Subject: Robotic total station for our rental fleet

We rent surveying instruments to building contractors and repair them in our own workshop. Crews are short of hands, so we need a robotic total station: it measures angles and distance, and follows a prism by itself while one person walks the site. We would take 600 a year and aim to pay about 9,000 US dollars each.

It must turn at 180 degrees a second about both axes, with no limit to the turns, and read angles to 2 arc seconds. The user must be able to read and command it from the eyepiece side in both telescope positions. For sighting by eye we want at least 25 times magnification, in focus from 2 m to infinity.

It goes on our tripods, which have a 5/8-11 UNC screw, and the crew must be able to level it on a head that slopes 4 degrees in any direction. Our prism carriers have to take its place on the same levelling base. They have a 100 mm round foot with three 11 mm studs, notched to 6 mm, 120 degrees apart on a 38 mm radius.

Our cases hold 280 by 260 mm and 500 mm in height. With battery and levelling base it may weigh 11.5 kg. Crews carry it by hand over rough ground, so allow for jolts of three times its weight.

Our chargers serve 14.4 V lithium packs. One pack should last 8 hours at an average of 11.5 W and be changed without tools. It must also run from 12 to 24 V through a lead that stays still while the instrument turns.

It works outdoors, IP65, from -20 to +50 °C. Our workshop must be able to reset the plate level from outside, and replace a cover or a broken screen without disturbing the measuring axes.

The designer's answer:

## What the brief turns into

- **Carrying:** 11.5 kg x 9.81 x 3 = 340 N through the handle.
- **Turning:** 180°/s is 3.14 rad/s. I want that within 0.5 s, so 6.3 rad/s².
- **Reading:** on a code track of 79 mm diameter, 1 arc second is 0.19 µm. No bearing runs that true, so the reading has to cancel eccentricity.
- **Heat:** a range of 70 K works on every joint of steel, glass and aluminium.

## Choices that set the layout

| Question | Taken | Rejected | Why it loses |
|---|---|---|---|
| Drive | torque motors directly on the axes | worm, 120:1 | 0.02 mm of play at 40 mm radius is 103 arc seconds, and the worm would run at 3,600 rpm and wear |
| Supply across the axes | slip rings | wound cable with end stops | the turns are unlimited |
| Screens | one on each side | one | after a change of face the single screen looks away from the user |
| Azimuth bearing seats | one steel sleeve | bored in the aluminium housing | at +50 °C a 47 mm seat grows 47 x 9.5e-6 x 30 = 0.013 mm more than the bearing, but the press fit is only 0.01 |

Two uprights carry the telescope, with its axis 280 mm above the tripod head. The farthest point of the telescope, the end of the coarse sight, sweeps a radius of 91.5. The lid below lies 96.5 from the axis, which leaves 5 mm. The grip lies 128.5 above the axis, which leaves 37 mm for fingers.

## Torque on each axis

**Azimuth.** I take the turning part as 7.8 kg at a radius of 80 mm, so 0.05 kg m². Acceleration needs 0.05 x 6.3 = 0.31 N m, and the lip seal 0.04. The motor gives 0.3 rated and 0.6 peak. At 2.5 A peak its constant is 0.24 N m/A, so 180°/s induces only 0.75 V.

**Elevation.** A telescope of about 2 kg at 50 mm has 0.005 kg m² and needs 0.03 N m. The two seals add 0.016. The motor gives 0.12 rated and 0.25 peak.

Neither axis has a brake, so the telescope must balance. Two brass weights of 50 g, 26 mm in front of the axis, set off the eye end with 2 x 0.05 x 9.81 x 0.026 = 0.026 N m. That is more than the seals' drag, so without them the eye end could sink when the power is off.

The motor also pushes back on the levelling base. A wave spring of 85 N and at least 80 N of weight press the instrument onto a ring of 40 mm mean radius. With friction of 0.15 that holds 165 x 0.15 x 0.04 = 1.0 N m, against 0.6.

## Keeping the axes true

All four bearings are 7005 angular contact, 25 x 47 x 12, and both axes have the same 85 mm glass circle. By its load, the tilting axis could do with smaller bearings, but at this price one size means fewer kinds to buy and stock.

The azimuth pair stands back to back, its ball rows 24 apart. The sleeve's two seats are ground in one holding, and a spacer ground to suit lets the nut draw the pair to the light preload that is ground into it. The elevation bearings' rows are 100 apart. One bearing locates. The other slides in its liner under a 60 N wave spring, because 29 mm of the way between the rows is steel trunnion, which over 40 K differs from the aluminium frame by 29 x 11.2e-6 x 40 = 0.013 mm. Both liners are steel, bonded into aluminium housings.

The frame's two seats are bored in one set-up. Even so, 0.01 mm of error over 100 mm is 21 arc seconds, so each instrument is calibrated. Four read heads at 90° cancel the circle's eccentricity. The circle hubs are stainless 420, which grows nearly as glass does.

## Sighting by eye

An objective of f 100 and a focusing lens of f -50 make f 239. With an ocular of f 8 that is 30 times. Focusing down to 1.5 m moves the lens 8.8 mm, and the slide has 10. The ring's thread drives the slide, and three rods stop it from turning.

## Standing on the tripod

Three foot screws on a 61 mm radius move 5 mm up and down. The worst slope runs along two feet: 10 mm over 105.7 mm is 5.4°. One turn of a screw tilts the instrument 1/91.5, or 38 arc minutes, so the tilt sensor's 4 arc minutes each way are about a tenth of a turn.

Each ball end stands in a hardened vee that points to the centre, so three of them leave no sideways play. A plate with three keyholes, turned by a wing knob, catches the studs.

## Power, leads and water

The pack holds 14.4 x 6.4 = 92 Wh. Screens, computer, ranging, tracker, camera and search unit take 7.8 W, which leaves 3.7 W of the 11.5 for motors, sensors, logic and losses.

The outside supply enters the fixed base and climbs through a slip ring of 12 circuits and the hollow spindle, whose lower end holds the laser plummet. A capsule ring feeds the telescope through its trunnion. Leads that pass narrow bores are threaded with bare crimps and get their plugs afterwards.

Lip seals close both axes, O-rings the focus ring, and foam squeezed by a third against hard stops the covers. A membrane vent lets the instrument breathe.

## How the pieces are made at 600 a year

| Pieces | Material | Process | What it asks of the shape |
|---|---|---|---|
| Frame, telescope body, base housing, tribrach, base plate, handle | A356 | investment casting, then machining | stock only at seats and bores |
| Sleeve, spindle, liners | 42CrMo4 | turning, grinding | seats reached in one holding |
| Trunnions, hubs | stainless 420 | turning; trunnion journals ground | plain round steps |
| Motor and circle housings, optical cells | 6061-T6 | turning | few chuckings |
| Focus slide, foot nuts | brass C360 | turning | threads that run on other metals |
| Covers, caps, display housings | PC-ABS | injection moulding | draft; the side covers need no slides |
| Shields, small plates | 5052, stainless | laser cutting | flat |
| Gaskets | foam | die cutting | flat |

Motors, bearings, slip rings, circles, read heads, optics, screens and battery are bought.

## Building and mending

The spindle is pressed into the upper bearing first, with a tube behind the inner ring. The lower bearing follows, pushed by both rings, so no force passes the balls. The sleeve goes into the base, and the frame onto the spindle. The telescope is lowered between the uprights, and its trunnions are pushed in from both sides. The power and servo boards, the displays and the side covers follow.

Each side cover comes off with six screws. The battery door has two hand latches. A pin turns the plate level's screw, which comes up through a bush in the lid.

## Check against the brief

| Target | Verdict |
|---|---|
| 180°/s, unlimited turns | turns met; torque suffices by calculation, speed to be tested |
| 2 arc seconds | to be tested after calibration |
| Measures distance, follows a prism | ranging unit, tracker and search unit are in the model; their range and the following are to be tested |
| Use in both telescope positions | met, two screens |
| 25 times, 2 m to infinity | met: 30 times, 1.5 m |
| 5/8-11 tripod screw | met |
| 4° slope | met: 5.4° in the worst direction |
| Prism carriers | foot and studs fit, with 0.15 mm of play each way in 11.3 mm holes; the height of their notches and the repeatability are to be tested |
| Case 280 x 260 x 500 | met: 250 x 233 x 452 with the antenna and the foot screws run out |
| 11.5 kg | met: specified at 10.2 kg, which is what the pieces add up to |
| Three times its weight | handle screws met: if one 3.9 mm neck took it all, 340 / 11.9 = 29 MPa, and stainless 303 yields at about 240. Not shown for a jolt towards the motor side: the telescope's 2 x 9.81 x 3 = 59 N nearly equals the 60 N of its wave spring, and the 2 kg are rough. Before release its mass must be worked out, and the spring made stronger or a stop added; the rest of the load path to be tested |
| 8 h at 11.5 W | 8.0 h with a new, warm pack and no reserve; missed in frost or with an aged pack. Before release the pack needs more capacity, to be worked out from its cells' data at -20 °C and at the end of their life; that costs weight and room in the battery's side. The model still has the 92 Wh pack |
| Battery change without tools | met, two hand latches |
| 14.4 V chargers | the pack's voltage fits; whether its contacts do has to be asked of the buyer |
| 12 to 24 V through a still lead | the socket sits in the fixed base and is rated for 30 V; the change-over from the battery is to be tested |
| IP65, -20 to +50 °C | to be tested |
| Plate level set from outside | met |
| Covers and screens replaced, axes untouched | met, but the bezel is bonded and must be cut free |
| 9,000 dollars | not costed, so open until the bought parts are quoted and the made ones costed at 600 a year; served by one bearing size, one circle, one kind of computer board for both screens, and side covers without slides |

Two more weak spots remain. The azimuth slip ring is made to order, because stock ones are too long for the room under the motor. And two upper lugs of the frame are 14 mm thick, so the first castings are X-rayed there.

design.py (build123d, millimetres) builds the pieces and their assembly, and ends with product, the parts list, where each made piece names the folder of its shop programs. Its other words: bodies: what moves as one, the first standing still; joins: how the copies of a body hold; joints: a tree, each at 0 in the pose drawn; stops: copies that meet at the end of a range; couples: gears, screws, belts and cables; followers: pushed along until they touch; cables: drawn only; order: each copy with the way it comes from, and how far; show: about six seconds of the product at work; pushed: stays until it is moved on; bends: pressed aside as the other moves; yearly: how many are made in a year; spec: the ratings, loads, sizes and flows of such a product; drives: what moves each axis; tools: tool points with their payload. Part 1 of 4:

FILE: design.py
"""Robotic total station: tribrach, fixed base, turning alidade and tilting telescope, both axes on direct drives."""

import math
from collections import namedtuple
from functools import cache

from build123d import *


# ---------------------------------------------------------------- main sizes
HEIGHT, AXIS_Z = 430, 280
BASE_TURN = -3  # the tribrach's notch, from the front screen

# Tribrach
FOOT_R, FOOT_ANGLES, FOOT_TRAVEL = 61, (60, 180, 300), 5
FOOT_THREAD, FOOT_PITCH, FOOT_TIP_Z, FOOT_TOP_Z = 8, 1, 4.7, 54
TIP_D, FOOT_NECK, VEE_D, VEE_Z, VEE_L, VEE_FILLET = 8, 4.4, 10, 2, 5, 1
TAKE_UP_THREAD, TAKE_UP_PITCH, TAKE_UP_L, NUT_FLANGE = 11, 0.5, 4.5, 1.5
PLATE_H, PLATE_RIM, PLATE_CORNER, PLATE_SIDE, PLATE_FACET = 11, 2, 75.5, 59, 16
SPRING_T, LEAVES, KEEPER_R, KEEPER_W, KEEPER_H, KEEPER_NOTCH = 0.8, 2, 67, 36, 4, 16
HUB_D, HUB_SPIGOT, HUB_H = 70, 30, 2.5
TRIPOD_THREAD, TRIPOD_PITCH = 15.875, 25.4 / 11  # 5/8-11 UNC tripod screw
KNOB_D, KNOB_Z, KNOB_H, KNOB_SEAT, KNOB_RIBS = 36.5, 18, 10.5, 11, 40
BODY_R, BODY_Z, BODY_TOP, LOBE_R, LOBE_W = 55, 33.5, 55.5, 73.5, 26
DISH_D, DISH_Z, NOTCH_W, NUT_Z, NUT_D, CAP_SINK = 100, 48, 49, 40, 14, 0.5
STUD_R, STUD_D, STUD_NECK, STUD_THREAD_L, STUD_ANGLES = 38, 11, 6, 10, (60, 180, 300)
LOCK_ANGLE, LOCK_Z, LOCK_T, LOCK_R, LOCK_THROW, CAM_D = 240, 37, 3, 46, 2.75, 10
LOCK_BOSS_D, LOCK_PIN_R, LOCK_DROP, LOCK_SPRING_D, LOCK_SPRING_L = 50, 44, 0.35, 61, 2
VIAL_AT, VIAL_D, VIAL_Z = (68, 150), 16, 43  # radius and angle of the circular level
ADJUST_H = 0.8  # levels and tilt sensor stand on spring washers, and their screws set them 0.3 up or down

# Base
NECK_D, NECK_Z, FLANGE_D, FLANGE_Z, SEAM = 101, 58.5, 137, 76, 1
SOCKET_Z, SOCKET_R, SOCKET_SPLAY = 53, 73.5, 15
CAPPED_AT = (5, 69.5, 48.5)  # angle, radius and height of the capped port
WIRE_ROOM = (40, 55, -19, 5, SOCKET_Z - 3, SOCKET_Z + 4)  # from behind the socket to the foot plate's channel, walled all round
CASE_D, CASE_WAIST, CASE_BORE, FOOT_WELL_Z = 104, 84, 78, 52
SOLE_PILOT, SOLE_TOP, STEP_D, SKIRT_BORE, STEP_H = 98, 60, 120, 126, 3

# Both axes; heights count from the outer face of the bearing next to the circle or motor
SHAFT_D, BEARING_D, BEARING_W, SHAFT_BORE, WIDE_BORE, STUB_D = 25, 47, 12, 8, 16, 12
JOURNAL_D, SLEEVE_BORE = SHAFT_D + 0.01, BEARING_D - 0.01  # k5 and M6 seats for 7005 angular contact bearings
LINER_D, LINER_L, LINER_BORE, TRUNNION_SEAL_W = 51, 16.5, BEARING_D + 0.015, 2.5  # the sprung bearing keeps 0.009 of its play at -20 C
HUB_L, NUT_L, NUT_THREAD, NUT_PITCH, KEY_W, KEY_L = 18, 6, 24, 1, 3, 10
MOUNT_D, MOUNT_LOW, MOUNT_TOP, MOUNT_BOLT_R, PILOT_D = 104, -2, 3, 48, 56
CIRCLE_D, CIRCLE_BORE, CIRCLE_Z, CIRCLE_T = 85, 40, 12, 3  # carries the 79 code track
HEAD_R, HEAD_SPAN, ANGLE_BOARD_Z = 47.5, 7, 5
BOARD_PAD_R, BOARD_PAD_D, BOARD_PAD_H = 28, 5, 1  # three pads hold the angle board's tracks clear of the metal
ROTOR_BORE, MOTOR_Z, MOTOR_L, AZIMUTH_MOTOR_D, ELEVATION_MOTOR_D = 34, 4, 13, 76, 60
UPPER_BEARING_Z, BEARING_SPAN, BEARING_Y = 137, 24, 56
SPACER_L = BEARING_SPAN - BEARING_W + 0.025  # longer than the sleeve's shoulder by what the press fits take from the bearings' play
RING_D, RING_Z0, RING_L, RING_COLLAR, RING_ARM_ANGLE, RING_ARM_W = 34, 53.5, 17, 22, 240, 6
CAPSULE_D, CAPSULE_L, CAPSULE_ROTOR, RING_FLANGE, RING_BOLT_R, CUP_D, CUP_L = 12.5, 18, 6, 25, 9.5, 74, 27
TRUNNION_FLANGE, TRUNNION_BOLT_R, TRUNNION_SPIGOT = 46, 19, 22

# Alidade
SIDE_Y, INNER_Y, FRAME_Z, FRAME_TOP, FLOOR_Z = 83, 38, 85, 350, 181
BULGE_R, WAIST, FOOT_HALF, TOP_HALF, SHOULDER_Y, SHOULDER_Z = 57, 49.8, 46, 31, 54, 316
FRAME_WALL, BAY_Y, DECK_Z, DECK_T, ROOM_D = 3.8, 61, 160, 6, 110
SEAT_HALF, OPENING_HALF, OPENING_Z = 70, 56, 92
WELL_X, WELL_Y, PAD_Z = 41, 33, 171
ANTENNA_AT = (-42, -66, 328)
GASKET_T, GASKET_SEAT, DOOR_FOAM_T, DOOR_FOAM_SEAT, BOARD_T = 1.5, 1, 3, 2, 1.6  # foam, squeezed by a third against hard stops

# Side covers and battery door; v counts from the tilting axis, h from the frame's side
COVER_WALL, RIM_H, TERRACE_H, CROWN_H, STRIPE_H, CROWN_V = 2.4, 4, 10, 19, 1.6, -60
COVER_SPOTS = [(s * u, v) for u, v in ((24.3, 65.5), (41, -44), (28, -180)) for s in (-1, 1)]
COVER_SCREW_H, DOOR_HALF, DOOR_V, LATCH_V, DOOR_LOW = 5.5, 38.4, (-187, -61), (-134, -113), 15.2
PACK_W, PACK_V, PACK_T, PACK_H = 67, (-171, -67), 35.6, -19.5  # eight 18650 cells in two staggered rows
TRAY_H, COLLAR_D, BARB_H, BARB_HOLD, PATCH_T = DOOR_LOW - DOOR_FOAM_SEAT, 4.8, 1.5, 0.8, 1
JOG_V, JOG_D, JOG_H, POWER_KEY_V = (-68, -124), 34, 25, -96

# Handle
HANDLE_H, HANDLE_FOOT, HANDLE_TOP, HANDLE_SKIN = HEIGHT - FRAME_TOP, (31, 91.5), (15, 80.5), 2.2
LEG_Y, GRIP_H, HANDLE_SEAM_H, WINDOW_H, HANDLE_SCREW_Y = 71, 58.5, 70.5, (12.5, 57), 76

# Displays; they lie along a slope with their glass at height 0
DISPLAY_AT, DISPLAY_LEAN, DISPLAY_W, DISPLAY_H, DISPLAY_CROWN = (100, 0, 132.5), 25, 177, 108, 2
DISPLAY_BACK, DISPLAY_WALL, BEZEL_W, BEZEL_T, PORT_BACK = -22.5, 2.2, 5.7, 2.2, -32
SEAT_SPOTS = [(u, v) for u in (-63, 63) for v in (-27, 35)]
COMPUTER_SPOTS, COMPUTER_H = [(u, v) for u in (-77, 50) for v in (-24, 28)], -14.4
FLAP_SPOTS = [(-21.5, -22), (24.5, -21)]

# Telescope
SCOPE_X, SCOPE_Y, SCOPE_Z, CAP_H, CAP_LIP, CAP_WALL = 62.5, 35.5, 33, 42, 5, 2.2
OBJECTIVE_X, EYE_X, EYE_Y = -74.5, 90, -7
PRISM_FACE, PRISM_D, PRISM_L = -EYE_Y, 23, 8  # a Porro-Abbe prism shifts the axis by one face, and its glass path is four; the axial beam is 4.2 wide where it enters
FOCUS_D, FOCUS_L, EYE_PLATE_H, EYE_PLATE_T = 57, 12.4, 9.6, 3.4
# An objective of f 100 and a focusing lens of f -50 make f 239, and 30 x with an ocular of f 8; the lens goes 8.8 back from infinity to 1.5 m
FOCUS_THREAD, FOCUS_PITCH, FOCUS_TRAVEL, SKIRT_D, SKIRT_L, DIOPTRE_TRAVEL, DIOPTRE_PITCH = 52, 1.5, 5, 55, 10, 0.4, 0.5
GUIDE_R, GUIDE_D, SLIDE_D, SLIDE_PLAY, NOSE_D = 22, 3.5, 28, 0.02, 21
GLAND_H, GLAND_W, PLATE_SEAL_D, PLATE_SEAL_Z, SKIRT_SEAL_Z = 1.3, 1.9, 51, 1.55, -2.5  # an O-ring at each end of the focus ring, squeezed 13%
CELL_D, LENS_D, APERTURE, CUBE = 54, 50, 47, 25
CAP_SPOTS = [(x, y) for x in (-59, 59) for y in (-32, 32)]
SHIELD_SPOTS, SHIELD_T, STANDOFF_L = [(x, y) for x in (-36, 36) for y in (-25, 25)], 1.5, 18
SIGHT_D, SIGHT_L, SIGHT_Z, SIGHT_SPOTS = 8.5, 44, 84.65, [(-8, 0), (8, 0)]
AIM_SPOTS, AIM_EAR_T = [(0, -27.5), (0, 27.5)], 2

CORD = 1.5  # of all O-rings
PITCH, PILOT_HOLE = {2: 0.4, 2.5: 0.45, 3: 0.5, 4: 0.7, 5: 0.8, 6: 1}, 1.85
ADD, CUT, KEEP = Mode.ADD, Mode.SUBTRACT, Mode.INTERSECT

# ---------------------------------------------------------------- planes
NEAR = Plane((0, -SIDE_Y, AXIS_Z), (1, 0, 0), (0, -1, 0))
FAR = Plane((0, SIDE_Y, AXIS_Z), (-1, 0, 0), (0, 1, 0))
LEAN = math.cos(math.radians(DISPLAY_LEAN)), math.sin(math.radians(DISPLAY_LEAN))
SCREENS = [Plane((s * DISPLAY_AT[0], 0, DISPLAY_AT[2]), (0, s, 0), (s * LEAN[0], 0, LEAN[1])) for s in (1, -1)]


def level(z):
    return Plane.XY.offset(z)


def under(z):
    """The plane at height z that looks down; its second coordinate is -y."""
    return Plane((0, 0, z), (1, 0, 0), (0, 0, -1))


def polar(r, angle):
    return r * math.cos(math.radians(angle)), r * math.sin(math.radians(angle))


def around(r, count, first=0):
    return [polar(r, first + k * 360 / count) for k in range(count)]


def radial(angle, r, z):
    """The plane that looks outward at that angle; its second coordinate is up."""
    return Plane((*polar(r, angle), z), (*polar(1, angle + 90), 0), (*polar(1, angle), 0))


# ---------------------------------------------------------------- sketches and features
def polygon(*corners):
    """A sketch through corners (u, v); a third number rounds its corner, or chamfers it if negative."""
    with BuildSketch() as s:
        Polygon(*[c[:2] for c in corners], align=None)
        for u, v, size in (c for c in corners if len(c) > 2):
            corner = s.vertices().sort_by_distance((u, v, 0))[0]
            fillet(corner, size) if size > 0 else chamfer(corner, -size)
    return s.sketch


def mirrored(*half):
    return polygon(*half, *[(-c[0], *c[1:]) for c in reversed(half) if c[0]])


def panel(u0, u1, v0, v1, r=0):
    with BuildSketch() as s:
        with Locations(((u0 + u1) / 2, (v0 + v1) / 2)):
            RectangleRounded(u1 - u0, v1 - v0, r) if r else Rectangle(u1 - u0, v1 - v0)
    return s.sketch


def discs(d, spots=((0, 0),)):
    with BuildSketch() as s:
        with Locations(*spots):
            Circle(d / 2)
    return s.sketch


def slot(a, b, width):
    with BuildSketch() as s:
        SlotCenterPoint(((a[0] + b[0]) / 2, (a[1] + b[1]) / 2), b, width)
    return s.sketch


def ribbed(d, count, depth):
    """A round grip with flutes."""
    step = 360 / count
    return polygon(*[polar(d / 2 - sunk, (k + part) * step) for k in range(count) for part, sunk in ((0, 0), (0.4, 0), (0.6, depth), (0.8, depth))])


def prism(sketch, low, high, on=Plane.XY, mode=ADD):
    extrude(on.offset(low) * sketch, high - low, dir=on.z_dir, mode=mode)


def taper(*levels, on=Plane.XY, mode=ADD):
    """A straight loft through (sketch, height) pairs: walls with draft."""
    loft([on.offset(h) * sketch for sketch, h in levels], ruled=True, mode=mode)


def block(x0, x1, y0, y1, z0, z1, mode=ADD):
    prism(panel(x0, x1, y0, y1), z0, z1, mode=mode)


def turn(*corners, on=Plane.XY, spots=((0, 0),), mode=ADD):
    """Revolves corners (diameter, height), with radius or chamfer as in polygon."""
    half = Plane.XZ * polygon(*[(d / 2, *rest) for d, *rest in corners])
    body = revolve(half, Axis.Z, mode=Mode.PRIVATE)
    add([on.location * Pos(*spot) * body for spot in spots], mode=mode)


def cone(spots, d0, h0, d1, h1, on=Plane.XY, mode=ADD):
    turn((0, h0), (d0, h0), (d1, h1), (0, h1), on=on, spots=spots, mode=mode)


def straight_knurl(d, low, high, count, depth=0.3):
    with BuildSketch() as grooves:
        with PolarLocations(d / 2, count):
            Polygon((-depth, 0), (depth, -2 * depth), (depth, 2 * depth), align=None)
    prism(grooves.sketch, low, high, mode=CUT)


Flutes = namedtuple("Flutes", "cutter spots low high")


def flutes(d, count, cutter, depth, low, high):
    """Round grooves along a grip."""
    return Flutes(cutter, around((d + cutter) / 2 - depth, count), low, high)


def groove(f):
    add([Solid.make_cylinder(f.cutter / 2, f.high - f.low, Plane((*spot, f.low))) for spot in f.spots], mode=CUT)


Bore = namedtuple("Bore", "mouth d depth pitch drilled")


def holes(on, spots, d, depth):
    return [Bore(on.location * Pos(*spot), d, depth, 0, depth) for spot in spots]


def taps(on, spots, d, depth, pitch=None):
    pitch = pitch or PITCH[d]
    return [Bore(on.location * Pos(*spot), d, depth, pitch, depth + 3 * pitch) for spot in spots]


def drill(*groups):
    """Sinks holes from their mouths; the core drill of a thread goes three pitches further."""
    cutters = []
    for b in (b for group in groups for b in group):
        cutters.append(Solid.make_cylinder(b.d / 2, b.depth, Plane(b.mouth).offset(-b.depth)))
        if b.pitch:
            cutters.append(Solid.make_cylinder(core_drill(b) / 2, b.drilled - b.depth, Plane(b.mouth).offset(-b.drilled)))
    add(cutters, mode=CUT)


def core_drill(b):
    return round((b.d - b.pitch) * 20) / 20


def seats(bores, above=0):
    """Where the heads of the screws in these holes bear."""
    return [b.mouth * Pos(0, 0, above) for b in bores]


def flat_piece(outline, thickness, *openings):
    with BuildPart() as p:
        prism(outline, 0, thickness)
        for opening in openings:
            prism(opening, 0, thickness, mode=CUT)
    return p.part


def turned_piece(*corners):
    with BuildPart() as p:
        turn(*corners)
    return p.part


def ring_piece(d, bore, low, high):
    return turned_piece((bore, low), (d, low), (d, high), (bore, high))


# ---------------------------------------------------------------- tribrach
FEET = [polar(FOOT_R, a) for a in FOOT_ANGLES]
SPRING_TURN, SPRING_R, KEEPER_GAP = 7, 68.5, 2.6
SLOT_W, SLOT_R = 6.2, FOOT_R + 0.2  # at the full tilt of 6 degrees a ball runs 0.55 outward in its vee, and its neck leans 0.45 further
KEEPER_SPOTS = [(71, -9), (71, 9)]
KEEPER_TAPS, KEEPER_SINK = taps(level(KEEPER_H), KEEPER_SPOTS, 2, KEEPER_H + 1), 2.8
KEEPER_BOLTS = [[b for a in FOOT_ANGLES for b in holes(Plane(Rot(0, 0, a) * face.location), KEEPER_SPOTS, d, depth)]
                for face, d, depth in ((level(PLATE_H), 2.4, PLATE_H - KEEPER_SINK), (under(0), 4.2, KEEPER_SINK))]
FOOT_SEATS = holes(level(PLATE_H), FEET, VEE_D, PLATE_H - VEE_Z)
PLATE_DRAINS, SEAT_DRAIN_D = holes(under(0), FEET, 4, VEE_Z), 2.5  # rain runs out through each seat, and by a groove in the underside
HUB_SPOTS = around(25, 3)
HUB_BOLTS = holes(under(0), HUB_SPOTS, 3.4, PLATE_H) + holes(under(0), HUB_SPOTS, 6.5, 4.5)


def plate_outline():
    with BuildSketch() as s:
        with BuildLine():
            ends = [[(Rot(0, 0, a) * Pos(PLATE_CORNER, side * PLATE_FACET / 2)).position for side in (-1, 1)] for a in FOOT_ANGLES]
            for k, a in enumerate(FOOT_ANGLES):
                Line(*ends[k])
                ThreePointArc(ends[k][1], polar(PLATE_SIDE, a + 60), ends[(k + 1) % 3][0])
        make_face()
    return s.sketch


def spring_triangle(grow=0):
    return polygon(*[tuple((Rot(0, 0, a) * Pos(SPRING_R + 1 + 2 * grow, y)).position)[:2] for a in FOOT_ANGLES for y in (-13.4, 13.4)])


@cache
def plate_casting():
    """The leaves and the keepers lie sunk between three pieces of rim."""
    with BuildSketch() as pockets:  # between a rim, a hub and three ribs
        add(offset(plate_outline(), -5, mode=Mode.PRIVATE))
        Circle(HUB_SPIGOT / 2 + 5, mode=CUT)
        for a in FOOT_ANGLES:
            add([slot((0, 0), polar(FOOT_R, a), 5), slot(polar(FOOT_R, a), polar(PLATE_CORNER, a), 16), slot((0, 0), polar(25, a + 60), 12)], mode=CUT)
            add(Rot(0, 0, a) * panel(KEEPER_R - 3, PLATE_CORNER, -30, 30), mode=CUT)
    with BuildPart() as p:
        prism(plate_outline(), 0, PLATE_H + PLATE_RIM)
        chamfer(p.edges().filter_by(Plane.XY), 0.4)
        prism(spring_triangle(0.5), PLATE_H, PLATE_H + PLATE_RIM, mode=CUT)
        for a in FOOT_ANGLES:
            prism(Rot(0, 0, a) * panel(0, PLATE_CORNER + 1, -KEEPER_W / 2 - 0.4, KEEPER_W / 2 + 0.4), PLATE_H, PLATE_H + PLATE_RIM, mode=CUT)
            prism(Rot(0, 0, a) * slot((FOOT_R, -10), (FOOT_R, 10), 3), 0, 0.8, mode=CUT)
        prism(pockets.sketch, 0, PLATE_H - 4, mode=CUT)
        prism(discs(HUB_SPIGOT + 0.6), 0, PLATE_H, mode=CUT)
    return p.part


def make_base_plate():
    with BuildPart() as p:
        add(plate_casting())
        drill(*KEEPER_BOLTS, FOOT_SEATS, PLATE_DRAINS, HUB_BOLTS)
    return p.part


SEAT_D = VEE_D + 0.03
VEE_ROOT = FOOT_TIP_Z - VEE_Z - TIP_D / 2 * (math.sqrt(2) - 1)


def make_foot_seat():
    """Hardened, with a vee that points to the centre: three of them leave the balls no play"""
    with BuildPart() as p:
        turn((SEAT_DRAIN_D, 0), (SEAT_D, 0, -0.4), (SEAT_D, VEE_L), (SEAT_DRAIN_D, VEE_L))
        prism(mirrored((0, VEE_ROOT, VEE_FILLET), (VEE_L, VEE_ROOT + VEE_L)), -VEE_D, VEE_D, Plane.YZ, CUT)
    return p.part


def spring_outline():
    """One of two leaves: a triangle with a keyhole at each tip, which turns onto the neck of a foot screw."""
    with BuildSketch() as s:
        add(spring_triangle())
        Circle(SPRING_R, mode=KEEP)
        fillet(s.vertices(), 1.5)
        for a in FOOT_ANGLES:
            add(Rot(0, 0, a) * slot((SLOT_R, 1), (SLOT_R, polar(FOOT_R, -SPRING_TURN)[1]), SLOT_W), mode=CUT)
            add(discs(TIP_D + 0.6, [polar(FOOT_R, a - SPRING_TURN)]), mode=CUT)
    return s.sketch


def make_spring_plate():
    return flat_piece(spring_outline(), SPRING_T, discs(HUB_SPIGOT + 0.4), discs(3.4, HUB_SPOTS))


HUB_TAPS = taps(under(0), HUB_SPOTS, 3, 5)  # the flange is too thin for a blind thread, so they go through
HUB_Z = PLATE_H + LEAVES * SPRING_T


def make_centre_nut():
    foot = 1 - HUB_Z
    with BuildPart() as p:
        turn((TRIPOD_THREAD, foot), (HUB_SPIGOT, foot, -0.5), (HUB_SPIGOT, 0), (HUB_D, 0), (HUB_D, HUB_H, -1), (HUB_D - 6, HUB_H), (56, 4), (TRIPOD_THREAD, 4))
        drill(HUB_TAPS)
    return p.part


def keeper_outline():
    with BuildSketch() as s:
        add(Rot(0, 0, -FOOT_ANGLES[0]) * plate_outline())
        add(panel(KEEPER_R, PLATE_CORNER + 5, -KEEPER_W / 2, KEEPER_W / 2), mode=KEEP)
        add(discs(KEEPER_NOTCH, [(FOOT_R, 0)]), mode=CUT)
    return s.sketch


def make_keeper():
    """Its lip reaches over the tips of the leaves: it leaves them free at any tilt, and catches them when the instrument is carried"""
    with BuildPart() as p:
        prism(keeper_outline(), 0, KEEPER_H)
        block(0, SPRING_R + 0.2, -KEEPER_W, KEEPER_W, 0, KEEPER_GAP, CUT)
        drill(KEEPER_TAPS)
    return p.part


STOP_TAP = taps(level(FOOT_TOP_Z - FOOT_TIP_Z), [(0, 0)], 4, 7)


def make_foot_screw():
    """It rocks on its ball; the leaves bear on the ball's back, which bends them 0.2 to 0.6 at any tilt"""
    seat, shoulder, top = (z - FOOT_TIP_Z for z in (KNOB_Z, KNOB_Z + 15, FOOT_TOP_Z))
    with BuildPart() as p:
        with Locations((0, 0, TIP_D / 2)):
            Sphere(TIP_D / 2)
        turn((0, TIP_D / 2), (FOOT_NECK, TIP_D / 2), (FOOT_NECK, seat), (KNOB_SEAT + 0.1, seat), (KNOB_SEAT + 0.1, shoulder - 2.5, -0.5),
             (6.6, shoulder - 2.5), (6.6, shoulder - 0.5), (FOOT_THREAD, shoulder - 0.5), (FOOT_THREAD, top, -0.7), (0, top))
        drill(STOP_TAP)
    return p.part


def knob_hollow(d, high, hub, inset=0):
    """The ring-shaped room under a knob."""
    with BuildPart() as p:
        turn((hub - inset, -1), (d + inset, -1), (d + inset - high / 25, high + inset / 2, 0.5), (hub - inset + high / 25, high + inset / 2, 0.5))
    return p.part


def make_foot_knob():
    with BuildPart() as p:
        taper((ribbed(KNOB_D, KNOB_RIBS, 0.9), 0), (ribbed(KNOB_D - 0.4, KNOB_RIBS, 0.9), KNOB_H))
        turn((KNOB_D + 2, KNOB_H - 3), (KNOB_D + 2, KNOB_H + 1), (KNOB_D - 6, KNOB_H + 1), mode=CUT)
        cone([(0, 0)], 19, KNOB_H, 18.7, KNOB_H + 4.5)
        add(knob_hollow(KNOB_D - 6.5, KNOB_H - 2.5, KNOB_SEAT + 5.5), mode=CUT)
        prism(discs(KNOB_SEAT), 0, KNOB_H + 5, mode=CUT)
    return p.part


TAKE_UP_TOP = TAKE_UP_L - NUT_FLANGE
TAKE_UP_FLOOR = TAKE_UP_TOP + 1


def make_foot_nut():
    """Its flange takes the load; the stop washer meets the floor of its bore"""
    top, floor = BODY_TOP - CAP_SINK - NUT_Z, FOOT_TOP_Z - FOOT_TRAVEL - NUT_Z
    return turned_piece((TAKE_UP_THREAD, -NUT_FLANGE), (NUT_D + 3, -NUT_FLANGE), (NUT_D + 3, 0), (NUT_D + 0.04, 0), (NUT_D + 0.04, top, -0.4), (11.2, top), (11.2, top + 3, -0.3),
                        (9.4, top + 3), (9.4, floor), (FOOT_THREAD, floor), (FOOT_THREAD, TAKE_UP_FLOOR), (TAKE_UP_THREAD, TAKE_UP_FLOOR))


def make_take_up_nut():
    """Its two pitches differ, so turning it in the foot nut takes the play out of the foot screw's thread; thread locker keeps it set"""
    with BuildPart() as p:
        turn((FOOT_THREAD, 0), (TAKE_UP_THREAD, 0), (TAKE_UP_THREAD, TAKE_UP_L), (FOOT_THREAD, TAKE_UP_L))
        block(-TAKE_UP_THREAD, TAKE_UP_THREAD, -0.75, 0.75, 0, 0.8, CUT)
    return p.part


def make_foot_cap():
    return turned_piece((11.1, 0), (13.8, 0), (13.5, 9, 1.5), (0, 9), (0, 7.5), (10.9, 7.5), (11.1, 2.9))


LOCK_LOW = LOCK_Z - 0.1  # so that the cam's pin stays in the lock plate through its whole swing
RECESS_Z, RING_Z, RELIEF_D = LOCK_LOW + LOCK_T + 0.5, LOCK_LOW - LOCK_DROP, 62
STUDS = [polar(STUD_R, a) for a in STUD_ANGLES]
STUD_HOLES = holes(level(DISH_Z), STUDS, STUD_D + 0.3, DISH_Z - RECESS_Z)
NUT_HOLES = holes(under(NUT_Z), FEET, NUT_D, BODY_TOP - NUT_Z)
VIAL_SPOTS, VIAL_PLACE = around(5, 3, 90), Pos(*polar(*VIAL_AT))
VIAL_BOLTS = [holes(Plane(VIAL_PLACE * under(BODY_Z).location), [(x, -y) for x, y in VIAL_SPOTS], d, depth) for d, depth in ((2.9, VIAL_Z - BODY_Z), (5, 2.5))]
LOCK_TAPS = taps(under(RING_Z), around(21, 3), 3, 6)
CAM_BORE = holes(radial(LOCK_ANGLE, BODY_R + 1, LOCK_Z), [(0, 0)], CAM_D, BODY_R + 1 - LOCK_R)
CAM_GROOVE_Z, CAM_GROOVE_W, CAM_CORE, CAM_FLOOR, CAM_SCREW_R = 6, 3.2, 2.2, 1.9, 3.7  # the set screw's tip stands clear of the core's corners
CAM_BOSS_R = 8.2
CAM_SCREW = taps(under(LOCK_Z - CAM_BOSS_R), [polar(LOCK_R + 1 + CAM_GROOVE_Z, -LOCK_ANGLE)], 3, 4.5)


def tribrach_outline():
    with BuildSketch() as s:
        Circle(BODY_R)
        for a in FOOT_ANGLES:
            add(Rot(0, 0, a) * polygon((40, -LOBE_W / 2 - 5), (LOBE_R, -LOBE_W / 2 + 1, 10), (LOBE_R, LOBE_W / 2 - 1, 10), (40, LOBE_W / 2 + 5)))
        fillet([v for v in s.vertices() if abs(math.hypot(v.X, v.Y) - BODY_R) < 0.01], 14)
    return s.sketch


@cache
def tribrach_casting():
    with BuildPart() as p:
        prism(tribrach_outline(), BODY_Z, BODY_TOP)
        fillet(p.edges().group_by(Axis.Z)[-1], 1)
        prism(slot(polar(BODY_R - 4, VIAL_AT[1]), polar(*VIAL_AT), VIAL_D + 6), BODY_Z, DISH_Z + 4)  # ear for the level
        prism(slot((0, 0), (0, -0.7), 15), LOCK_R + 1, BODY_R + 1, radial(LOCK_ANGLE, 0, LOCK_Z))
        prism(discs(DISH_D + 0.4), DISH_Z, BODY_TOP, mode=CUT)
        block(40, BODY_R + 8, -NOTCH_W / 2, NOTCH_W / 2, DISH_Z - 1, BODY_TOP, CUT)
        prism(discs(RELIEF_D), DISH_Z - 0.6, BODY_TOP, mode=CUT)  # the instrument stands on the ring outside it
        groove_top = LOCK_LOW + LOCK_T + LOCK_SPRING_L
        turn((LOCK_BOSS_D, groove_top), (LOCK_SPRING_D + 1.2, groove_top), (LOCK_SPRING_D + 1.2, RECESS_Z), (2 * LOCK_R + 2, RECESS_Z), (2 * LOCK_R + 2, 25), (0, 25), (0, BODY_TOP),
             (34, BODY_TOP), (34, RING_Z), (LOCK_BOSS_D, RING_Z), mode=CUT)
        prism(Rot(0, 0, LOCK_ANGLE) * panel(LOCK_PIN_R - 4, LOCK_R + 0.7, -5.2, 5.2, 1), LOCK_Z, LOCK_Z + 5, mode=CUT)  # room for the cam's pin
        prism(discs(20.5, FEET), BODY_Z, NUT_Z, mode=CUT)
        prism(discs(NUT_D + 2.5, FEET), BODY_TOP - CAP_SINK, BODY_TOP, mode=CUT)
        prism(discs(VIAL_D + 1, [polar(*VIAL_AT)]), VIAL_Z, BODY_TOP, mode=CUT)
    return p.part


def make_tribrach_body():
    with BuildPart() as p:
        add(tribrach_casting())
        drill(STUD_HOLES, NUT_HOLES, LOCK_TAPS, CAM_BORE, CAM_SCREW, *VIAL_BOLTS)
    return p.part


LOCK_SWING = math.degrees(2 * LOCK_THROW / LOCK_PIN_R)


def make_lock_plate():
    """Drawn locked: each keyhole has ridden up a stud's cone, and the wave spring draws the instrument down with 85 N"""
    with BuildSketch() as fork:
        add(discs(2 * LOCK_R))
        add(Rot(0, 0, LOCK_ANGLE) * slot((LOCK_PIN_R - 4, LOCK_THROW), (LOCK_R + 4, LOCK_THROW), 3.8), mode=CUT)
    with BuildSketch() as keyholes:
        for a in STUD_ANGLES:
            add(slot(polar(STUD_R, a), polar(STUD_R, a + LOCK_SWING), STUD_NECK + 0.6))
            add(discs(STUD_D + 1.6, [polar(STUD_R, a + LOCK_SWING)]))
    return flat_piece(fork.sketch, LOCK_T, discs(LOCK_BOSS_D + 0.4), keyholes.sketch)


def make_lock_ring():
    return flat_piece(discs(60), 1.5, discs(34), discs(3.4, around(21, 3)))


CAM_L, CAM_NOSE, CAM_FLAT = BODY_R + 1.2 - LOCK_R - 1, 6, 2.2
CAM_PIN = holes(under(0), [(LOCK_THROW, 0)], 3, 5)
LOCK_OVER = round(math.degrees(math.asin(2 * CAM_FLOOR / CAM_D) - math.asin(3 / CAM_D)), 1)  # past dead centre at each end
CAM_TAP = taps(level(CAM_L + 7), [(0, 0)], 2.5, 6)


def make_lock_cam():
    """A set screw in the half groove keeps it in and stops it after half a turn; the flat takes the wing knob"""
    low, high = CAM_GROOVE_Z - CAM_GROOVE_W / 2, CAM_GROOVE_Z + CAM_GROOVE_W / 2
    with BuildPart() as p:
        turn((0, 0), (CAM_D - 0.06, 0, -0.3), (CAM_D - 0.06, CAM_L), (CAM_NOSE, CAM_L), (CAM_NOSE, CAM_L + 7, -0.3), (0, CAM_L + 7))
        block(-CAM_D, -CAM_CORE, -CAM_D, CAM_D, low, high, CUT)
        for s in (-1, 1):
            prism(panel(*sorted((s * CAM_CORE, s * CAM_D)), low, high, 1.5), -CAM_D, CAM_FLOOR, Plane.YZ, CUT)
        block(CAM_FLAT, CAM_D, -CAM_D, CAM_D, CAM_L, CAM_L + 7, CUT)
        drill(CAM_PIN, CAM_TAP)
    return p.part


def d_bore(d, flat):
    with BuildSketch() as s:
        Circle(d / 2)
        add(panel(flat, d, -d, d), mode=CUT)
    return s.sketch


def wing(inset):
    with BuildPart() as p:
        taper((mirrored((13 - inset, -6 + inset, 1), (13 - inset, 6 - inset, 1)), 0), (mirrored((12.3 - inset, -5.6 + inset, 1), (12.3 - inset, 5.6 - inset, 1)), 10.5 - inset))
    return p.part


WING_TAP = taps(Plane((0, 6.8, 5.5), (1, 0, 0), (0, 1, 0)), [(0, 0)], 2, 4.8)


def wing_moulding():
    with BuildPart() as p:
        add(wing(0))
        cone([(0, 0)], 15, 0, 12, 10)
        for s in (-1, 1):
            taper((Pos(s * 8.6, 0) * panel(-2.5, 2.5, -4, 4, 1), 0), (Pos(s * 8.4, 0) * panel(-2.1, 2.1, -3.6, 3.6, 1), 8.5), mode=CUT)
        taper((d_bore(CAM_NOSE + 0.26, CAM_FLAT + 0.13), 0), (d_bore(CAM_NOSE + 0.06, CAM_FLAT + 0.03), 7), mode=CUT)
        turn((0, 7), (2.9, 7), (2.8, 8.5), (5.3, 8.5), (5.5, 10.5), (0, 10.5), mode=CUT)
    return p.part


def make_lock_knob():
    """The set screw takes up its play on the cam."""
    with BuildPart() as p:
        add(wing_moulding())
        drill(WING_TAP)
    return p.part


# ---------------------------------------------------------------- fixed base
SLEEVE_TURN, DUCT_R, DUCT_D = -22.5, 45.5, 6
CASE_TOP = UPPER_BEARING_Z + MOUNT_LOW
ROTOR_TOP = UPPER_BEARING_Z - BEARING_SPAN - BEARING_W
STATOR_Z = ROTOR_TOP - MOTOR_Z - MOTOR_L
SOLE_SPOTS = around(44.5, 6, 40)
SOLE_SINK, SOLE_CHANNEL, PLUMMET_WINDOW_D, PLUMMET_WINDOW_Z, STUD_CONE = 6, 9, 16, 40.8, (8.6, 0.6)
PLUMMET_CAP_D, PLUMMET_THREAD, PLUMMET_PITCH, PLUMMET_SEAL_D, PLUMMET_SEAL_Z = 30, 22, 0.75, 23, DISH_Z + 1.2
STUD_TAPS = taps(under(DISH_Z), STUDS, 6, SOLE_TOP - DISH_Z)
SOLE_BOLTS = holes(under(DISH_Z), SOLE_SPOTS, 4.5, SOLE_TOP - DISH_Z) + holes(under(DISH_Z), SOLE_SPOTS, 7.5, SOLE_SINK)
ARM_NOTCH = polar(25, RING_ARM_ANGLE), polar(35, RING_ARM_ANGLE)


def make_foot_plate():
    """Its pilot centres it in the base housing; the notch only keeps the slip ring from turning"""
    gland = PLUMMET_SEAL_D + 2 * CORD + 0.2
    with BuildPart() as p:
        turn((gland, DISH_Z), (DISH_D, DISH_Z, -0.8), (DISH_D, NECK_Z - 0.2), (SOLE_PILOT - 0.03, NECK_Z - 0.2), (SOLE_PILOT - 0.03, SOLE_TOP, -0.3), (62, SOLE_TOP), (62, FOOT_WELL_Z),
             (PLUMMET_THREAD, FOOT_WELL_Z), (PLUMMET_THREAD, PLUMMET_SEAL_Z), (gland, PLUMMET_SEAL_Z))
        block(25, DISH_D, -SOLE_CHANNEL / 2, SOLE_CHANNEL / 2, FOOT_WELL_Z, SOLE_TOP, CUT)
        prism(slot(*ARM_NOTCH, RING_ARM_W), FOOT_WELL_Z, SOLE_TOP, mode=CUT)
        drill(STUD_TAPS, SOLE_BOLTS)
    return p.part


def make_plummet_cap():
    """It carries the plummet's window. Unscrewed by hand, it bares the aiming screws, and the instrument still stands in its tribrach"""
    low, neck, bore = PLUMMET_WINDOW_Z - 1, PLUMMET_THREAD - 1.2, PLUMMET_WINDOW_D + 0.1
    with BuildPart() as p:
        turn((STUB_D, low), (PLUMMET_CAP_D, low, -0.6), (PLUMMET_CAP_D, DISH_Z, -0.3), (neck, DISH_Z), (neck, PLUMMET_SEAL_Z), (PLUMMET_THREAD, PLUMMET_SEAL_Z),
             (PLUMMET_THREAD, FOOT_WELL_Z + 0.5, -0.5), (bore, FOOT_WELL_Z + 0.5, -0.3), (bore, PLUMMET_WINDOW_Z), (STUB_D, PLUMMET_WINDOW_Z))
        straight_knurl(PLUMMET_CAP_D, low, DISH_Z - 1.5, 60)
    return p.part


def make_stud():
    """The lock plate rides up the cone on its head"""
    low, high = LOCK_LOW - DISH_Z, RECESS_Z - DISH_Z
    with BuildPart() as p:
        turn((0, low - 4), (STUD_D, low - 4, -1), (STUD_D, low - STUD_CONE[1]), (STUD_CONE[0], low), (STUD_NECK, low), (STUD_NECK, high), (STUD_D, high), (STUD_D, 0),
             (4.6, 0), (4.6, 2), (6, 2), (6, STUD_THREAD_L, -0.6), (0, STUD_THREAD_L))
        block(-STUD_D, STUD_D, -0.75, 0.75, low - 4, low - 2.5, CUT)
    return p.part


CASE_TAPS = taps(level(CASE_TOP), around(MOUNT_BOLT_R, 4, SLEEVE_TURN + 45), 4, 9)
SOLE_TAPS = taps(under(SOLE_TOP), SOLE_SPOTS, 4, 8)
DUCT = holes(level(CASE_TOP), [(DUCT_R, 0)], DUCT_D, 17) + holes(under(SOLE_TOP), [(DUCT_R, 0)], DUCT_D, FLANGE_Z + 5 - SOLE_TOP)
BLOCK_TAPS = [b for a in (-27, 27) for b in taps(radial(a, NECK_D / 2, 62.3), [(0, 0)], 2, 5)]
HOUSING_SECTION = [(CASE_BORE, SOLE_TOP), (SOLE_PILOT, SOLE_TOP), (SOLE_PILOT, NECK_Z), (NECK_D, NECK_Z), (NECK_D, 66.5), (FLANGE_D - 6, 68), (FLANGE_D, 69.5), (FLANGE_D, FLANGE_Z, -0.5),
                   (STEP_D, FLANGE_Z), (STEP_D, FLANGE_Z + STEP_H, -0.6), (CASE_WAIST, FLANGE_Z + STEP_H, 2),
                   (CASE_WAIST, CASE_TOP - 7, 0.6), (CASE_D, CASE_TOP - 7), (CASE_D, CASE_TOP, -0.5), (CASE_BORE, CASE_TOP, -0.5),
                   (CASE_BORE, ROTOR_TOP), (AZIMUTH_MOTOR_D + 0.05, ROTOR_TOP - 2), (AZIMUTH_MOTOR_D + 0.05, STATOR_Z), (70, STATOR_Z), (70, STATOR_Z - 3), (CASE_BORE, STATOR_Z - 5)]


def make_base_housing():
    """Neck, flange with the step on which the seal runs, and the motor case above it."""
    with BuildPart() as p:
        turn(*HOUSING_SECTION)
        drill(CASE_TAPS, SOLE_TAPS, DUCT, BLOCK_TAPS)
    return p.part


PORT, CAPPED_PORT = radial(-SOCKET_SPLAY, SOCKET_R, SOCKET_Z), radial(*CAPPED_AT)
SOCKET_SPOTS = [(-9.3, 0), (9.3, 0)]
SOCKET_BORES = holes(PORT, [(0, 0)], 10.5, 11.5) + taps(CAPPED_PORT, [(0, 0)], 10, 6.5, 1)  # the capped port is a spare, and stays blind
SOCKET_WAY, SOCKET_BUSH = holes(PORT, [(0, 0)], DUCT_D, 20), -12.4
SOCKET_TAPS = taps(PORT, SOCKET_SPOTS, 2, 5)
BLOCK_HOLES = [Bore(b.mouth * Pos(0, 0, 3), 2.4, 3.5, 0, 3.5) for b in BLOCK_TAPS]


def socket_flange():
    with BuildSketch() as s:
        Circle(9.3)
        add(discs(5.4, SOCKET_SPOTS))
        make_hull()
    return s.sketch


@cache
def socket_casting():
    with BuildPart() as p:
        turn((NECK_D, NECK_Z - 2), (NECK_D + 6, NECK_Z - 2), (NECK_D + 6, 65.5), (NECK_D, 65.5))
        prism(polygon((0, 0), polar(70, -33), polar(70, 33)), 0, 70, mode=KEEP)
        fillet(p.edges().group_by(Axis.Z)[-1].filter_by(GeomType.LINE), 4)
        prism(polygon((40, -24), (52, -24), (58, 0), (52, 24), (40, 24)), DISH_Z - 0.5, NECK_Z + 1)
        prism(socket_flange(), -25, 0, PORT)
        prism(discs(15), -20, 0, CAPPED_PORT)
        prism(polygon((-7.5, 0), (7.5, 0), (7.5, 7.6, 3), (-7.5, 7.6, 3)), -20, 0, CAPPED_PORT)
        block(0, BODY_R + 1, -40, 40, 30, DISH_Z - 0.5, CUT)
        for s in (-1, 1):
            prism(panel(0, BODY_R, *sorted((s * 24, s * 40))), 30, BODY_TOP + 0.5, mode=CUT)
        turn((0, 30), (DISH_D + 0.1, 30), (DISH_D + 0.1, NECK_Z - 0.2), (NECK_D + 0.1, NECK_Z - 0.2), (NECK_D + 0.1, 70), (0, 70), mode=CUT)
        block(*WIRE_ROOM, CUT)
    return p.part


def make_socket_block():
    with BuildPart() as p:
        add(socket_casting())
        drill(SOCKET_BORES, SOCKET_TAPS, BLOCK_HOLES)
        for b in SOCKET_BORES:
            d = core_drill(b)
            cone([(0, 0)], d, -b.drilled, 0.2 * d, -b.drilled - 0.24 * d, Plane(b.mouth), CUT)
        drill(SOCKET_WAY)
    return p.part


def make_socket_plate():
    return flat_piece(socket_flange(), 1.5, discs(10), discs(2.4, SOCKET_SPOTS))


PORT_CAP_FLUTES = flutes(19, 30, 2.5, 0.3, 0, 10.5)


def make_port_cap():
    with BuildPart() as p:
        turn((0, -5.5), (10, -5.5, -0.7), (10, -2), (8.5, -2), (8.5, 0), (19, 0, -0.4), (19, 10.5, -0.8), (0, 10.5))
        groove(PORT_CAP_FLUTES)
    return p.part


# ---------------------------------------------------------------- pieces of both axes
MOUNT_BOLTS = holes(level(MOUNT_TOP), around(MOUNT_BOLT_R, 4, 45), 4.5, MOUNT_TOP - MOUNT_LOW)
HEAD_TAPS = [b for k in range(4) for b in taps(Plane(Rot(0, 0, 90 * k) * Pos(0, 0, MOUNT_TOP)), [(HEAD_R, -HEAD_SPAN), (HEAD_R, HEAD_SPAN)], 2.5, 6)]
BOARD_PAD_ANGLES, BOARD_RING_D, BOARD_RING_Z = (90, 210, 330), 62, ANGLE_BOARD_Z - BOARD_PAD_H
ANGLE_BOARD_SPOTS = [polar(BOARD_PAD_R, a) for a in BOARD_PAD_ANGLES]
ANGLE_BOARD_TAPS = taps(level(ANGLE_BOARD_Z), ANGLE_BOARD_SPOTS, 2, 5)
SLEEVE_DUCT = holes(level(MOUNT_TOP), [polar(DUCT_R, -SLEEVE_TURN)], DUCT_D, MOUNT_TOP - MOUNT_LOW)
MOUNT_FACE = [(MOUNT_D, MOUNT_LOW, -0.4), (MOUNT_D, MOUNT_TOP, -0.4), (BOARD_RING_D, MOUNT_TOP), (BOARD_RING_D, BOARD_RING_Z)]
SLEEVE_END, SLEEVE_D, SHOULDER_BORE = -BEARING_SPAN - BEARING_W, 55, 42
NOSE_Z = SCOPE_Y + 1.5 - BEARING_Y


def board_pads():
    prism(discs(BOARD_PAD_D, ANGLE_BOARD_SPOTS), BOARD_RING_Z, ANGLE_BOARD_Z)

def make_sleeve():
    with BuildPart() as p:
        turn((SLEEVE_BORE, SLEEVE_END, -0.5), (SLEEVE_D, SLEEVE_END, -0.5), (SLEEVE_D, MOUNT_LOW - 2.5), (CASE_BORE - 0.04, MOUNT_LOW - 2.5, -0.5), (CASE_BORE - 0.04, MOUNT_LOW), *MOUNT_FACE,
             (SLEEVE_BORE, BOARD_RING_Z, -0.5), (SLEEVE_BORE, -BEARING_W), (SHOULDER_BORE, -BEARING_W), (SHOULDER_BORE, -BEARING_SPAN), (SLEEVE_BORE, -BEARING_SPAN))
        board_pads()
        drill(MOUNT_BOLTS, HEAD_TAPS, ANGLE_BOARD_TAPS, SLEEVE_DUCT)
    return p.part


def make_circle_housing():
    """Its lip locates the telescope; its nose takes the liner and the seal."""
    with BuildPart() as p:
        turn((LINER_D, NOSE_Z, -0.3), (PILOT_D - 0.03, NOSE_Z, -0.5), (PILOT_D - 0.03, MOUNT_LOW), *MOUNT_FACE, (42, BOARD_RING_Z), (42, 0), (LINER_D, 0))
        board_pads()
        drill(MOUNT_BOLTS, HEAD_TAPS, ANGLE_BOARD_TAPS)
    return p.part


CUP_TAPS = taps(level(CUP_L), around(33.5, 3, 90), 3, 7)
SPRING_L, ROTOR_ROOM_D, ROTOR_ROOM_Z = 1.5, 46, MOTOR_Z - 0.8


def make_motor_housing():
    """Its bearing slides in the liner, so the wave spring keeps the preload in frost and sun. The floor seats the stator, and is sunk under the rotor."""
    with BuildPart() as p:
        turn((LINER_D, NOSE_Z, -0.3), (PILOT_D - 0.03, NOSE_Z, -0.5), (PILOT_D - 0.03, MOUNT_LOW), *MOUNT_FACE[:2], (CUP_D, MOUNT_TOP), (CUP_D, CUP_L, -0.4),
             (ELEVATION_MOTOR_D + 0.05, CUP_L, -0.5), (ELEVATION_MOTOR_D + 0.05, MOTOR_Z), (ROTOR_ROOM_D, MOTOR_Z), (ROTOR_ROOM_D, ROTOR_ROOM_Z), (41, ROTOR_ROOM_Z),
             (41, SPRING_L), (BEARING_D + 0.2, SPRING_L), (BEARING_D + 0.2, 0), (LINER_D, 0))
        drill(MOUNT_BOLTS, CUP_TAPS)
    return p.part


def liner(bore):
    """Steel, so that the bearing keeps its fit in an aluminium housing. It is bonded in with 0.03 of play, so its bore stays as ground."""
    return turned_piece((bore, -LINER_L, -0.3), (LINER_D - 0.03, -LINER_L), (LINER_D - 0.03, 0, -0.4), (bore, 0))


def make_locating_liner():
    return liner(SLEEVE_BORE)


def make_bearing_liner():
    return liner(LINER_BORE)


RING_PLATE_T = 3
RING_TAPS = taps(level(RING_PLATE_T), around(RING_BOLT_R, 3, 60), 2.5, RING_PLATE_T + 1)
LEAD_HOLE = (0, -28.5)


def make_ring_plate():
    with BuildPart() as p:
        add(flat_piece(discs(CUP_D + 3), RING_PLATE_T, discs(CAPSULE_D + 0.3), discs(3.4, around(33.5, 3, 90)), discs(DUCT_D, [LEAD_HOLE])))
        drill(RING_TAPS)
    return p.part


THREAD_END = HUB_L + NUT_L + 1
SHAFT_END = [(JOURNAL_D, HUB_L - 2, -0.3), (NUT_THREAD - 1.4, HUB_L - 2), (NUT_THREAD - 1.4, HUB_L), (NUT_THREAD, HUB_L), (NUT_THREAD, THREAD_END, -0.7)]
KEY_Z, KEY_DEPTH, WIRE_SLOT_Z, WIRE_SLOT_W = 8, 1.8, (28, 29.5), 6


def keyway():
    prism(slot((0, KEY_Z - (KEY_L - KEY_W) / 2), (0, KEY_Z + (KEY_L - KEY_W) / 2), KEY_W), SHAFT_D / 2 - KEY_DEPTH, SHAFT_D, Plane.YZ, CUT)


SPINDLE_HEAD, SPINDLE_TIP, SPIGOT_D = ROTOR_TOP - DECK_Z, ROTOR_TOP - PLUMMET_WINDOW_Z - 1.7, 24
SPINDLE_TAPS = taps(under(SPINDLE_HEAD), around(18, 4, 45), 4, 6.5)
PLUMMET_D, PLUMMET_L = 6, 16
PLUMMET_TAPS = [b for z in (SPINDLE_TIP - 14, SPINDLE_TIP - 1.8) for a in (60, 180, 300) for b in taps(radial(a, STUB_D / 2, z), [(0, 0)], 2, 3)]


def make_spindle():
    """It hangs head up: its origin is the lower bearing's lower face. The plummet pivots in the upper ring of set screws, which is locked; the lower ring aims it, and lies below the foot plate."""
    with BuildPart() as p:
        turn((WIDE_BORE, SPINDLE_HEAD - 4), (SPIGOT_D - 0.03, SPINDLE_HEAD - 4, -0.5), (SPIGOT_D - 0.03, SPINDLE_HEAD), (48, SPINDLE_HEAD, -0.4), (48, SPINDLE_HEAD + 5, -0.4),
             (JOURNAL_D, SPINDLE_HEAD + 5), *SHAFT_END, (STUB_D, THREAD_END), (STUB_D, SPINDLE_TIP, -0.3), (SHAFT_BORE, SPINDLE_TIP), (SHAFT_BORE, 0), (WIDE_BORE, 0))
        keyway()
        prism(slot(*[(0, z) for z in WIRE_SLOT_Z], WIRE_SLOT_W), 0, SHAFT_D, Plane.YZ, CUT)  # the slip ring's leads enter the bore here
        drill(SPINDLE_TAPS, PLUMMET_TAPS)
    return p.part


TRUNNION_FOOT = SCOPE_Y - BEARING_Y
TRUNNION_BOLTS = holes(level(TRUNNION_FOOT + 4), around(TRUNNION_BOLT_R, 6), 3.4, 4)


def make_trunnion():
    """The seal runs on its flange; on the motor's side its bore takes the slip ring and the telescope's plug."""
    with BuildPart() as p:
        turn((WIDE_BORE, TRUNNION_FOOT - 3), (TRUNNION_SPIGOT - 0.03, TRUNNION_FOOT - 3, -0.5), (TRUNNION_SPIGOT - 0.03, TRUNNION_FOOT), (TRUNNION_FLANGE, TRUNNION_FOOT, -0.3),
             (TRUNNION_FLANGE, TRUNNION_FOOT + 4, -0.5), (30, TRUNNION_FOOT + 4), (30, -BEARING_W), (JOURNAL_D, -BEARING_W), *SHAFT_END, (WIDE_BORE, THREAD_END))
        keyway()
        drill(TRUNNION_BOLTS)
    return p.part


def make_circle_hub():
    """Its steel grows with heat as the shaft and nearly as the glass does, so the nut's clamp and the bond hold in frost and sun."""
    return turned_piece((JOURNAL_D + 0.03, 0, -0.4), (30, 0), (30, CIRCLE_Z - 1), (CIRCLE_BORE - 0.1, CIRCLE_Z - 1, -0.5), (CIRCLE_BORE - 0.1, CIRCLE_Z + CIRCLE_T),
                        (60, CIRCLE_Z + CIRCLE_T), (60, HUB_L, -0.4), (JOURNAL_D + 0.03, HUB_L))


HUB_KEYWAY = SHAFT_D / 2 + 1.4


def make_rotor_hub():
    """Its steel grows with heat as the shaft does, so the nut's clamp holds in frost."""
    with BuildPart() as p:
        turn((JOURNAL_D + 0.03, 0, -0.4), (31, 0), (31, MOTOR_Z - 1), (ROTOR_BORE - 0.05, MOTOR_Z - 1, -0.5), (ROTOR_BORE - 0.05, MOTOR_Z + MOTOR_L), (37, MOTOR_Z + MOTOR_L),
             (37, HUB_L), (JOURNAL_D + 0.03, HUB_L))
        block(0, HUB_KEYWAY, -KEY_W / 2, KEY_W / 2, 0, HUB_L, CUT)
    return p.part


def make_bearing_spacer():
    """Ground to suit its sleeve, spindle and bearings: the nut then draws the matched pair, back to back, to the light preload that is ground into them."""
    return turned_piece((SHAFT_D + 0.1, 0, -0.3), (30, 0), (30, SPACER_L), (SHAFT_D + 0.1, SPACER_L))


SPANNER_HOLES = holes(level(NUT_L), around(15, 2), 2.5, 3)


def make_shaft_nut():
    with BuildPart() as p:
        turn((NUT_THREAD, 0), (35, 0, -0.4), (35, NUT_L, -0.4), (NUT_THREAD, NUT_L))
        drill(SPANNER_HOLES)
    return p.part


# ---------------------------------------------------------------- alidade frame
FOOT_V, TOP_V = FRAME_Z - AXIS_Z, FRAME_TOP - AXIS_Z


def upright(inset=0, top=None):
    """The outline of an upright and of its cover, about the tilting axis."""
    low, high = FOOT_V + inset, TOP_V - (inset if top is None else top)
    with BuildSketch() as s:
        with BuildLine():
            side = ThreePointArc((FOOT_HALF - inset, low), (WAIST - inset, -100), (WAIST - 2 - inset, -10))
            Polyline(side @ 1, (TOP_HALF + 8 - inset, 30), (TOP_HALF - inset + (TOP_V - high) / 5, high), (0, high))
            Line((0, low), side @ 0)
            mirror(about=Plane.YZ)
        make_face()
        Circle(BULGE_R - inset)
        fillet([v for v in s.vertices() if abs(math.hypot(v.X, v.Y) - BULGE_R + inset) < 0.01 and abs(v.Y) > 10], 28 + inset)
        fillet(s.vertices().group_by(Axis.Y)[0].filter_by(lambda v: abs(v.X) > 1), 7 - inset)
    return s.sketch


SEAT_H = DISPLAY_BACK - GASKET_SEAT
SEAT_LEVEL, BAY_FLOOR, DEEP_FLOOR = BEARING_Y + MOUNT_LOW - SIDE_Y, BAY_Y - SIDE_Y, INNER_Y + 5 - SIDE_Y
SERVO_SPOTS, SERVO_H = [(u, v) for u in (-36, 36) for v in (-166, -63)], -13
POWER_SPOTS, POWER_H = [(u, v) for u in (-26, 26) for v in (-97, -57)], DEEP_FLOOR + 4
VIAL_X = 32
LEVEL_SPOTS = [(VIAL_X, 27.5), (VIAL_X, -27.5)]  # the pivot, and the capstan screw
TILT_SPOTS, LID_SPOTS = [(0, 27), (-9, -27), (9, -27)], [(x, y) for x in (-45.5, 45.5) for y in (-26, 26)]
WELL_WAY, VENT_V = (-28, -107), -84
DISPLAY_WAY_U, DISPLAY_WAY_V, DISPLAY_WAY_W = 38, (-153.5, -144.5), 11  # slots 20 long: the screens' flat cable, 11.5 wide, passes on edge above the computer's lead

COVER_TAPS = [taps(side, COVER_SPOTS, 2.5, 6) for side in (NEAR, FAR)]
MOUNT_TAPS = [taps(side.offset(SEAT_LEVEL), around(MOUNT_BOLT_R, 4, 45), 4, 6) for side in (NEAR, FAR)]
SERVO_TAPS, POWER_TAPS = taps(FAR.offset(SERVO_H), SERVO_SPOTS, 2.5, 6), taps(FAR.offset(POWER_H), POWER_SPOTS, 2.5, 5)
VENT_HOLE = taps(FAR.offset(DEEP_FLOOR), [(0, VENT_V)], 6, 7, 0.75)
SEAT_TAPS = [taps(screen.offset(SEAT_H), SEAT_SPOTS, 3, 7) for screen in SCREENS]
HANDLE_TAPS = taps(level(FRAME_TOP), [(0, -HANDLE_SCREW_Y), (0, HANDLE_SCREW_Y)], 5, 9)
DECK_BOLTS = holes(level(DECK_Z + DECK_T), around(18, 4, 45), 4.5, DECK_T)
TILT_TAPS, LID_TAPS = taps(level(PAD_Z), TILT_SPOTS + LEVEL_SPOTS, 2.5, 6), taps(level(FLOOR_Z), LID_SPOTS, 2.5, 6)
ANTENNA_TAP = taps(level(ANTENNA_AT[2]), [ANTENNA_AT[:2]], 6.35, 8, 25.4 / 36) + holes(level(ANTENNA_AT[2]), [ANTENNA_AT[:2]], 5, 22)  # SMA jack, 1/4-36


def seat_x(z):
    """Where a display's seat lies at that height."""
    return DISPLAY_AT[0] + (SEAT_H - (z - DISPLAY_AT[2]) * LEAN[1]) / LEAN[0]


@cache
def bay(side):
    """The room in an upright, in its cover's coordinates, less the bosses that stand in it"""
    step, slope = DECK_Z + DECK_T - AXIS_Z, SHOULDER_Z - 1 - AXIS_Z
    with BuildPart() as p:
        prism(upright(FRAME_WALL), DEEP_FLOOR, 0)
        prism(polygon((FOOT_V, 0), (FOOT_V, BAY_FLOOR), (step, BAY_FLOOR, 3), (step, DEEP_FLOOR, 3), (slope, DEEP_FLOOR), (TOP_V, SHOULDER_Y + 5.5 - SIDE_Y), (TOP_V, 0)), -60, 60, Plane.YZ, KEEP)
        for u, v in COVER_SPOTS:
            prism(slot((u, v), (u, v + math.copysign(12, v)) if abs(u) < 30 else (u + math.copysign(8, u), v), 8), DEEP_FLOOR, 0, mode=CUT)
        for u, v in COVER_SPOTS[:2]:
            prism(slot((u, v), (u + math.copysign(8, u), v), 8), DEEP_FLOOR, 0, mode=CUT)
        prism(panel(-7, 7, TOP_V - 14, TOP_V + 5, 3), DEEP_FLOOR, 0, mode=CUT)
        prism(discs(PILOT_D + 8), DEEP_FLOOR, SEAT_LEVEL, mode=CUT)
        for a in range(45, 360, 90):
            prism(slot(polar(30, a), polar(MOUNT_BOLT_R, a), 5), DEEP_FLOOR, SEAT_LEVEL, mode=CUT)
            prism(slot(polar(MOUNT_BOLT_R, a), polar(BULGE_R + 6, a), 9), DEEP_FLOOR, SEAT_LEVEL, mode=CUT)
        if side == "far":
            for u, v in SERVO_SPOTS:
                prism(slot((u, v), (u + math.copysign(12, u), v), 7), DEEP_FLOOR, SERVO_H, mode=CUT)
            prism(discs(7, POWER_SPOTS), DEEP_FLOOR, POWER_H, mode=CUT)
        for s in (-1, 1):
            prism(slot(*[(s * DISPLAY_WAY_U, v) for v in DISPLAY_WAY_V], DISPLAY_WAY_W), BAY_FLOOR - 6, BAY_FLOOR)
        prism(discs(11, [(WELL_WAY[0] if side == "near" else -WELL_WAY[0], WELL_WAY[1])]), WELL_Y - SIDE_Y, DEEP_FLOOR + 3.5)
    return p.part


@cache
def well():
    """The room over the deck, for the tilt sensor and the plate level"""
    with BuildPart() as p:
        prism(panel(-WELL_X, WELL_X, -WELL_Y, WELL_Y, 5), DECK_Z + DECK_T, FLOOR_Z)
        for x, y in TILT_SPOTS:
            prism(slot((x, y), (x, math.copysign(WELL_Y + 4, y)), 7), DECK_Z, PAD_Z, mode=CUT)
        for x, y in LEVEL_SPOTS:
            prism(panel(x - 3.5, WELL_X + 4, *sorted(math.copysign(v, y) for v in (abs(y) - 3.5, WELL_Y + 4)), 3), DECK_Z, PAD_Z, mode=CUT)
    return p.part


@cache
def skirt_room():
    with BuildPart() as p:
        turn((0, FLANGE_Z), (SKIRT_BORE, FLANGE_Z), (SKIRT_BORE, FLANGE_Z + SEAM + STEP_H), (ROOM_D, FLANGE_Z + SEAM + STEP_H), (ROOM_D, DECK_Z), (0, DECK_Z))
    return p.part
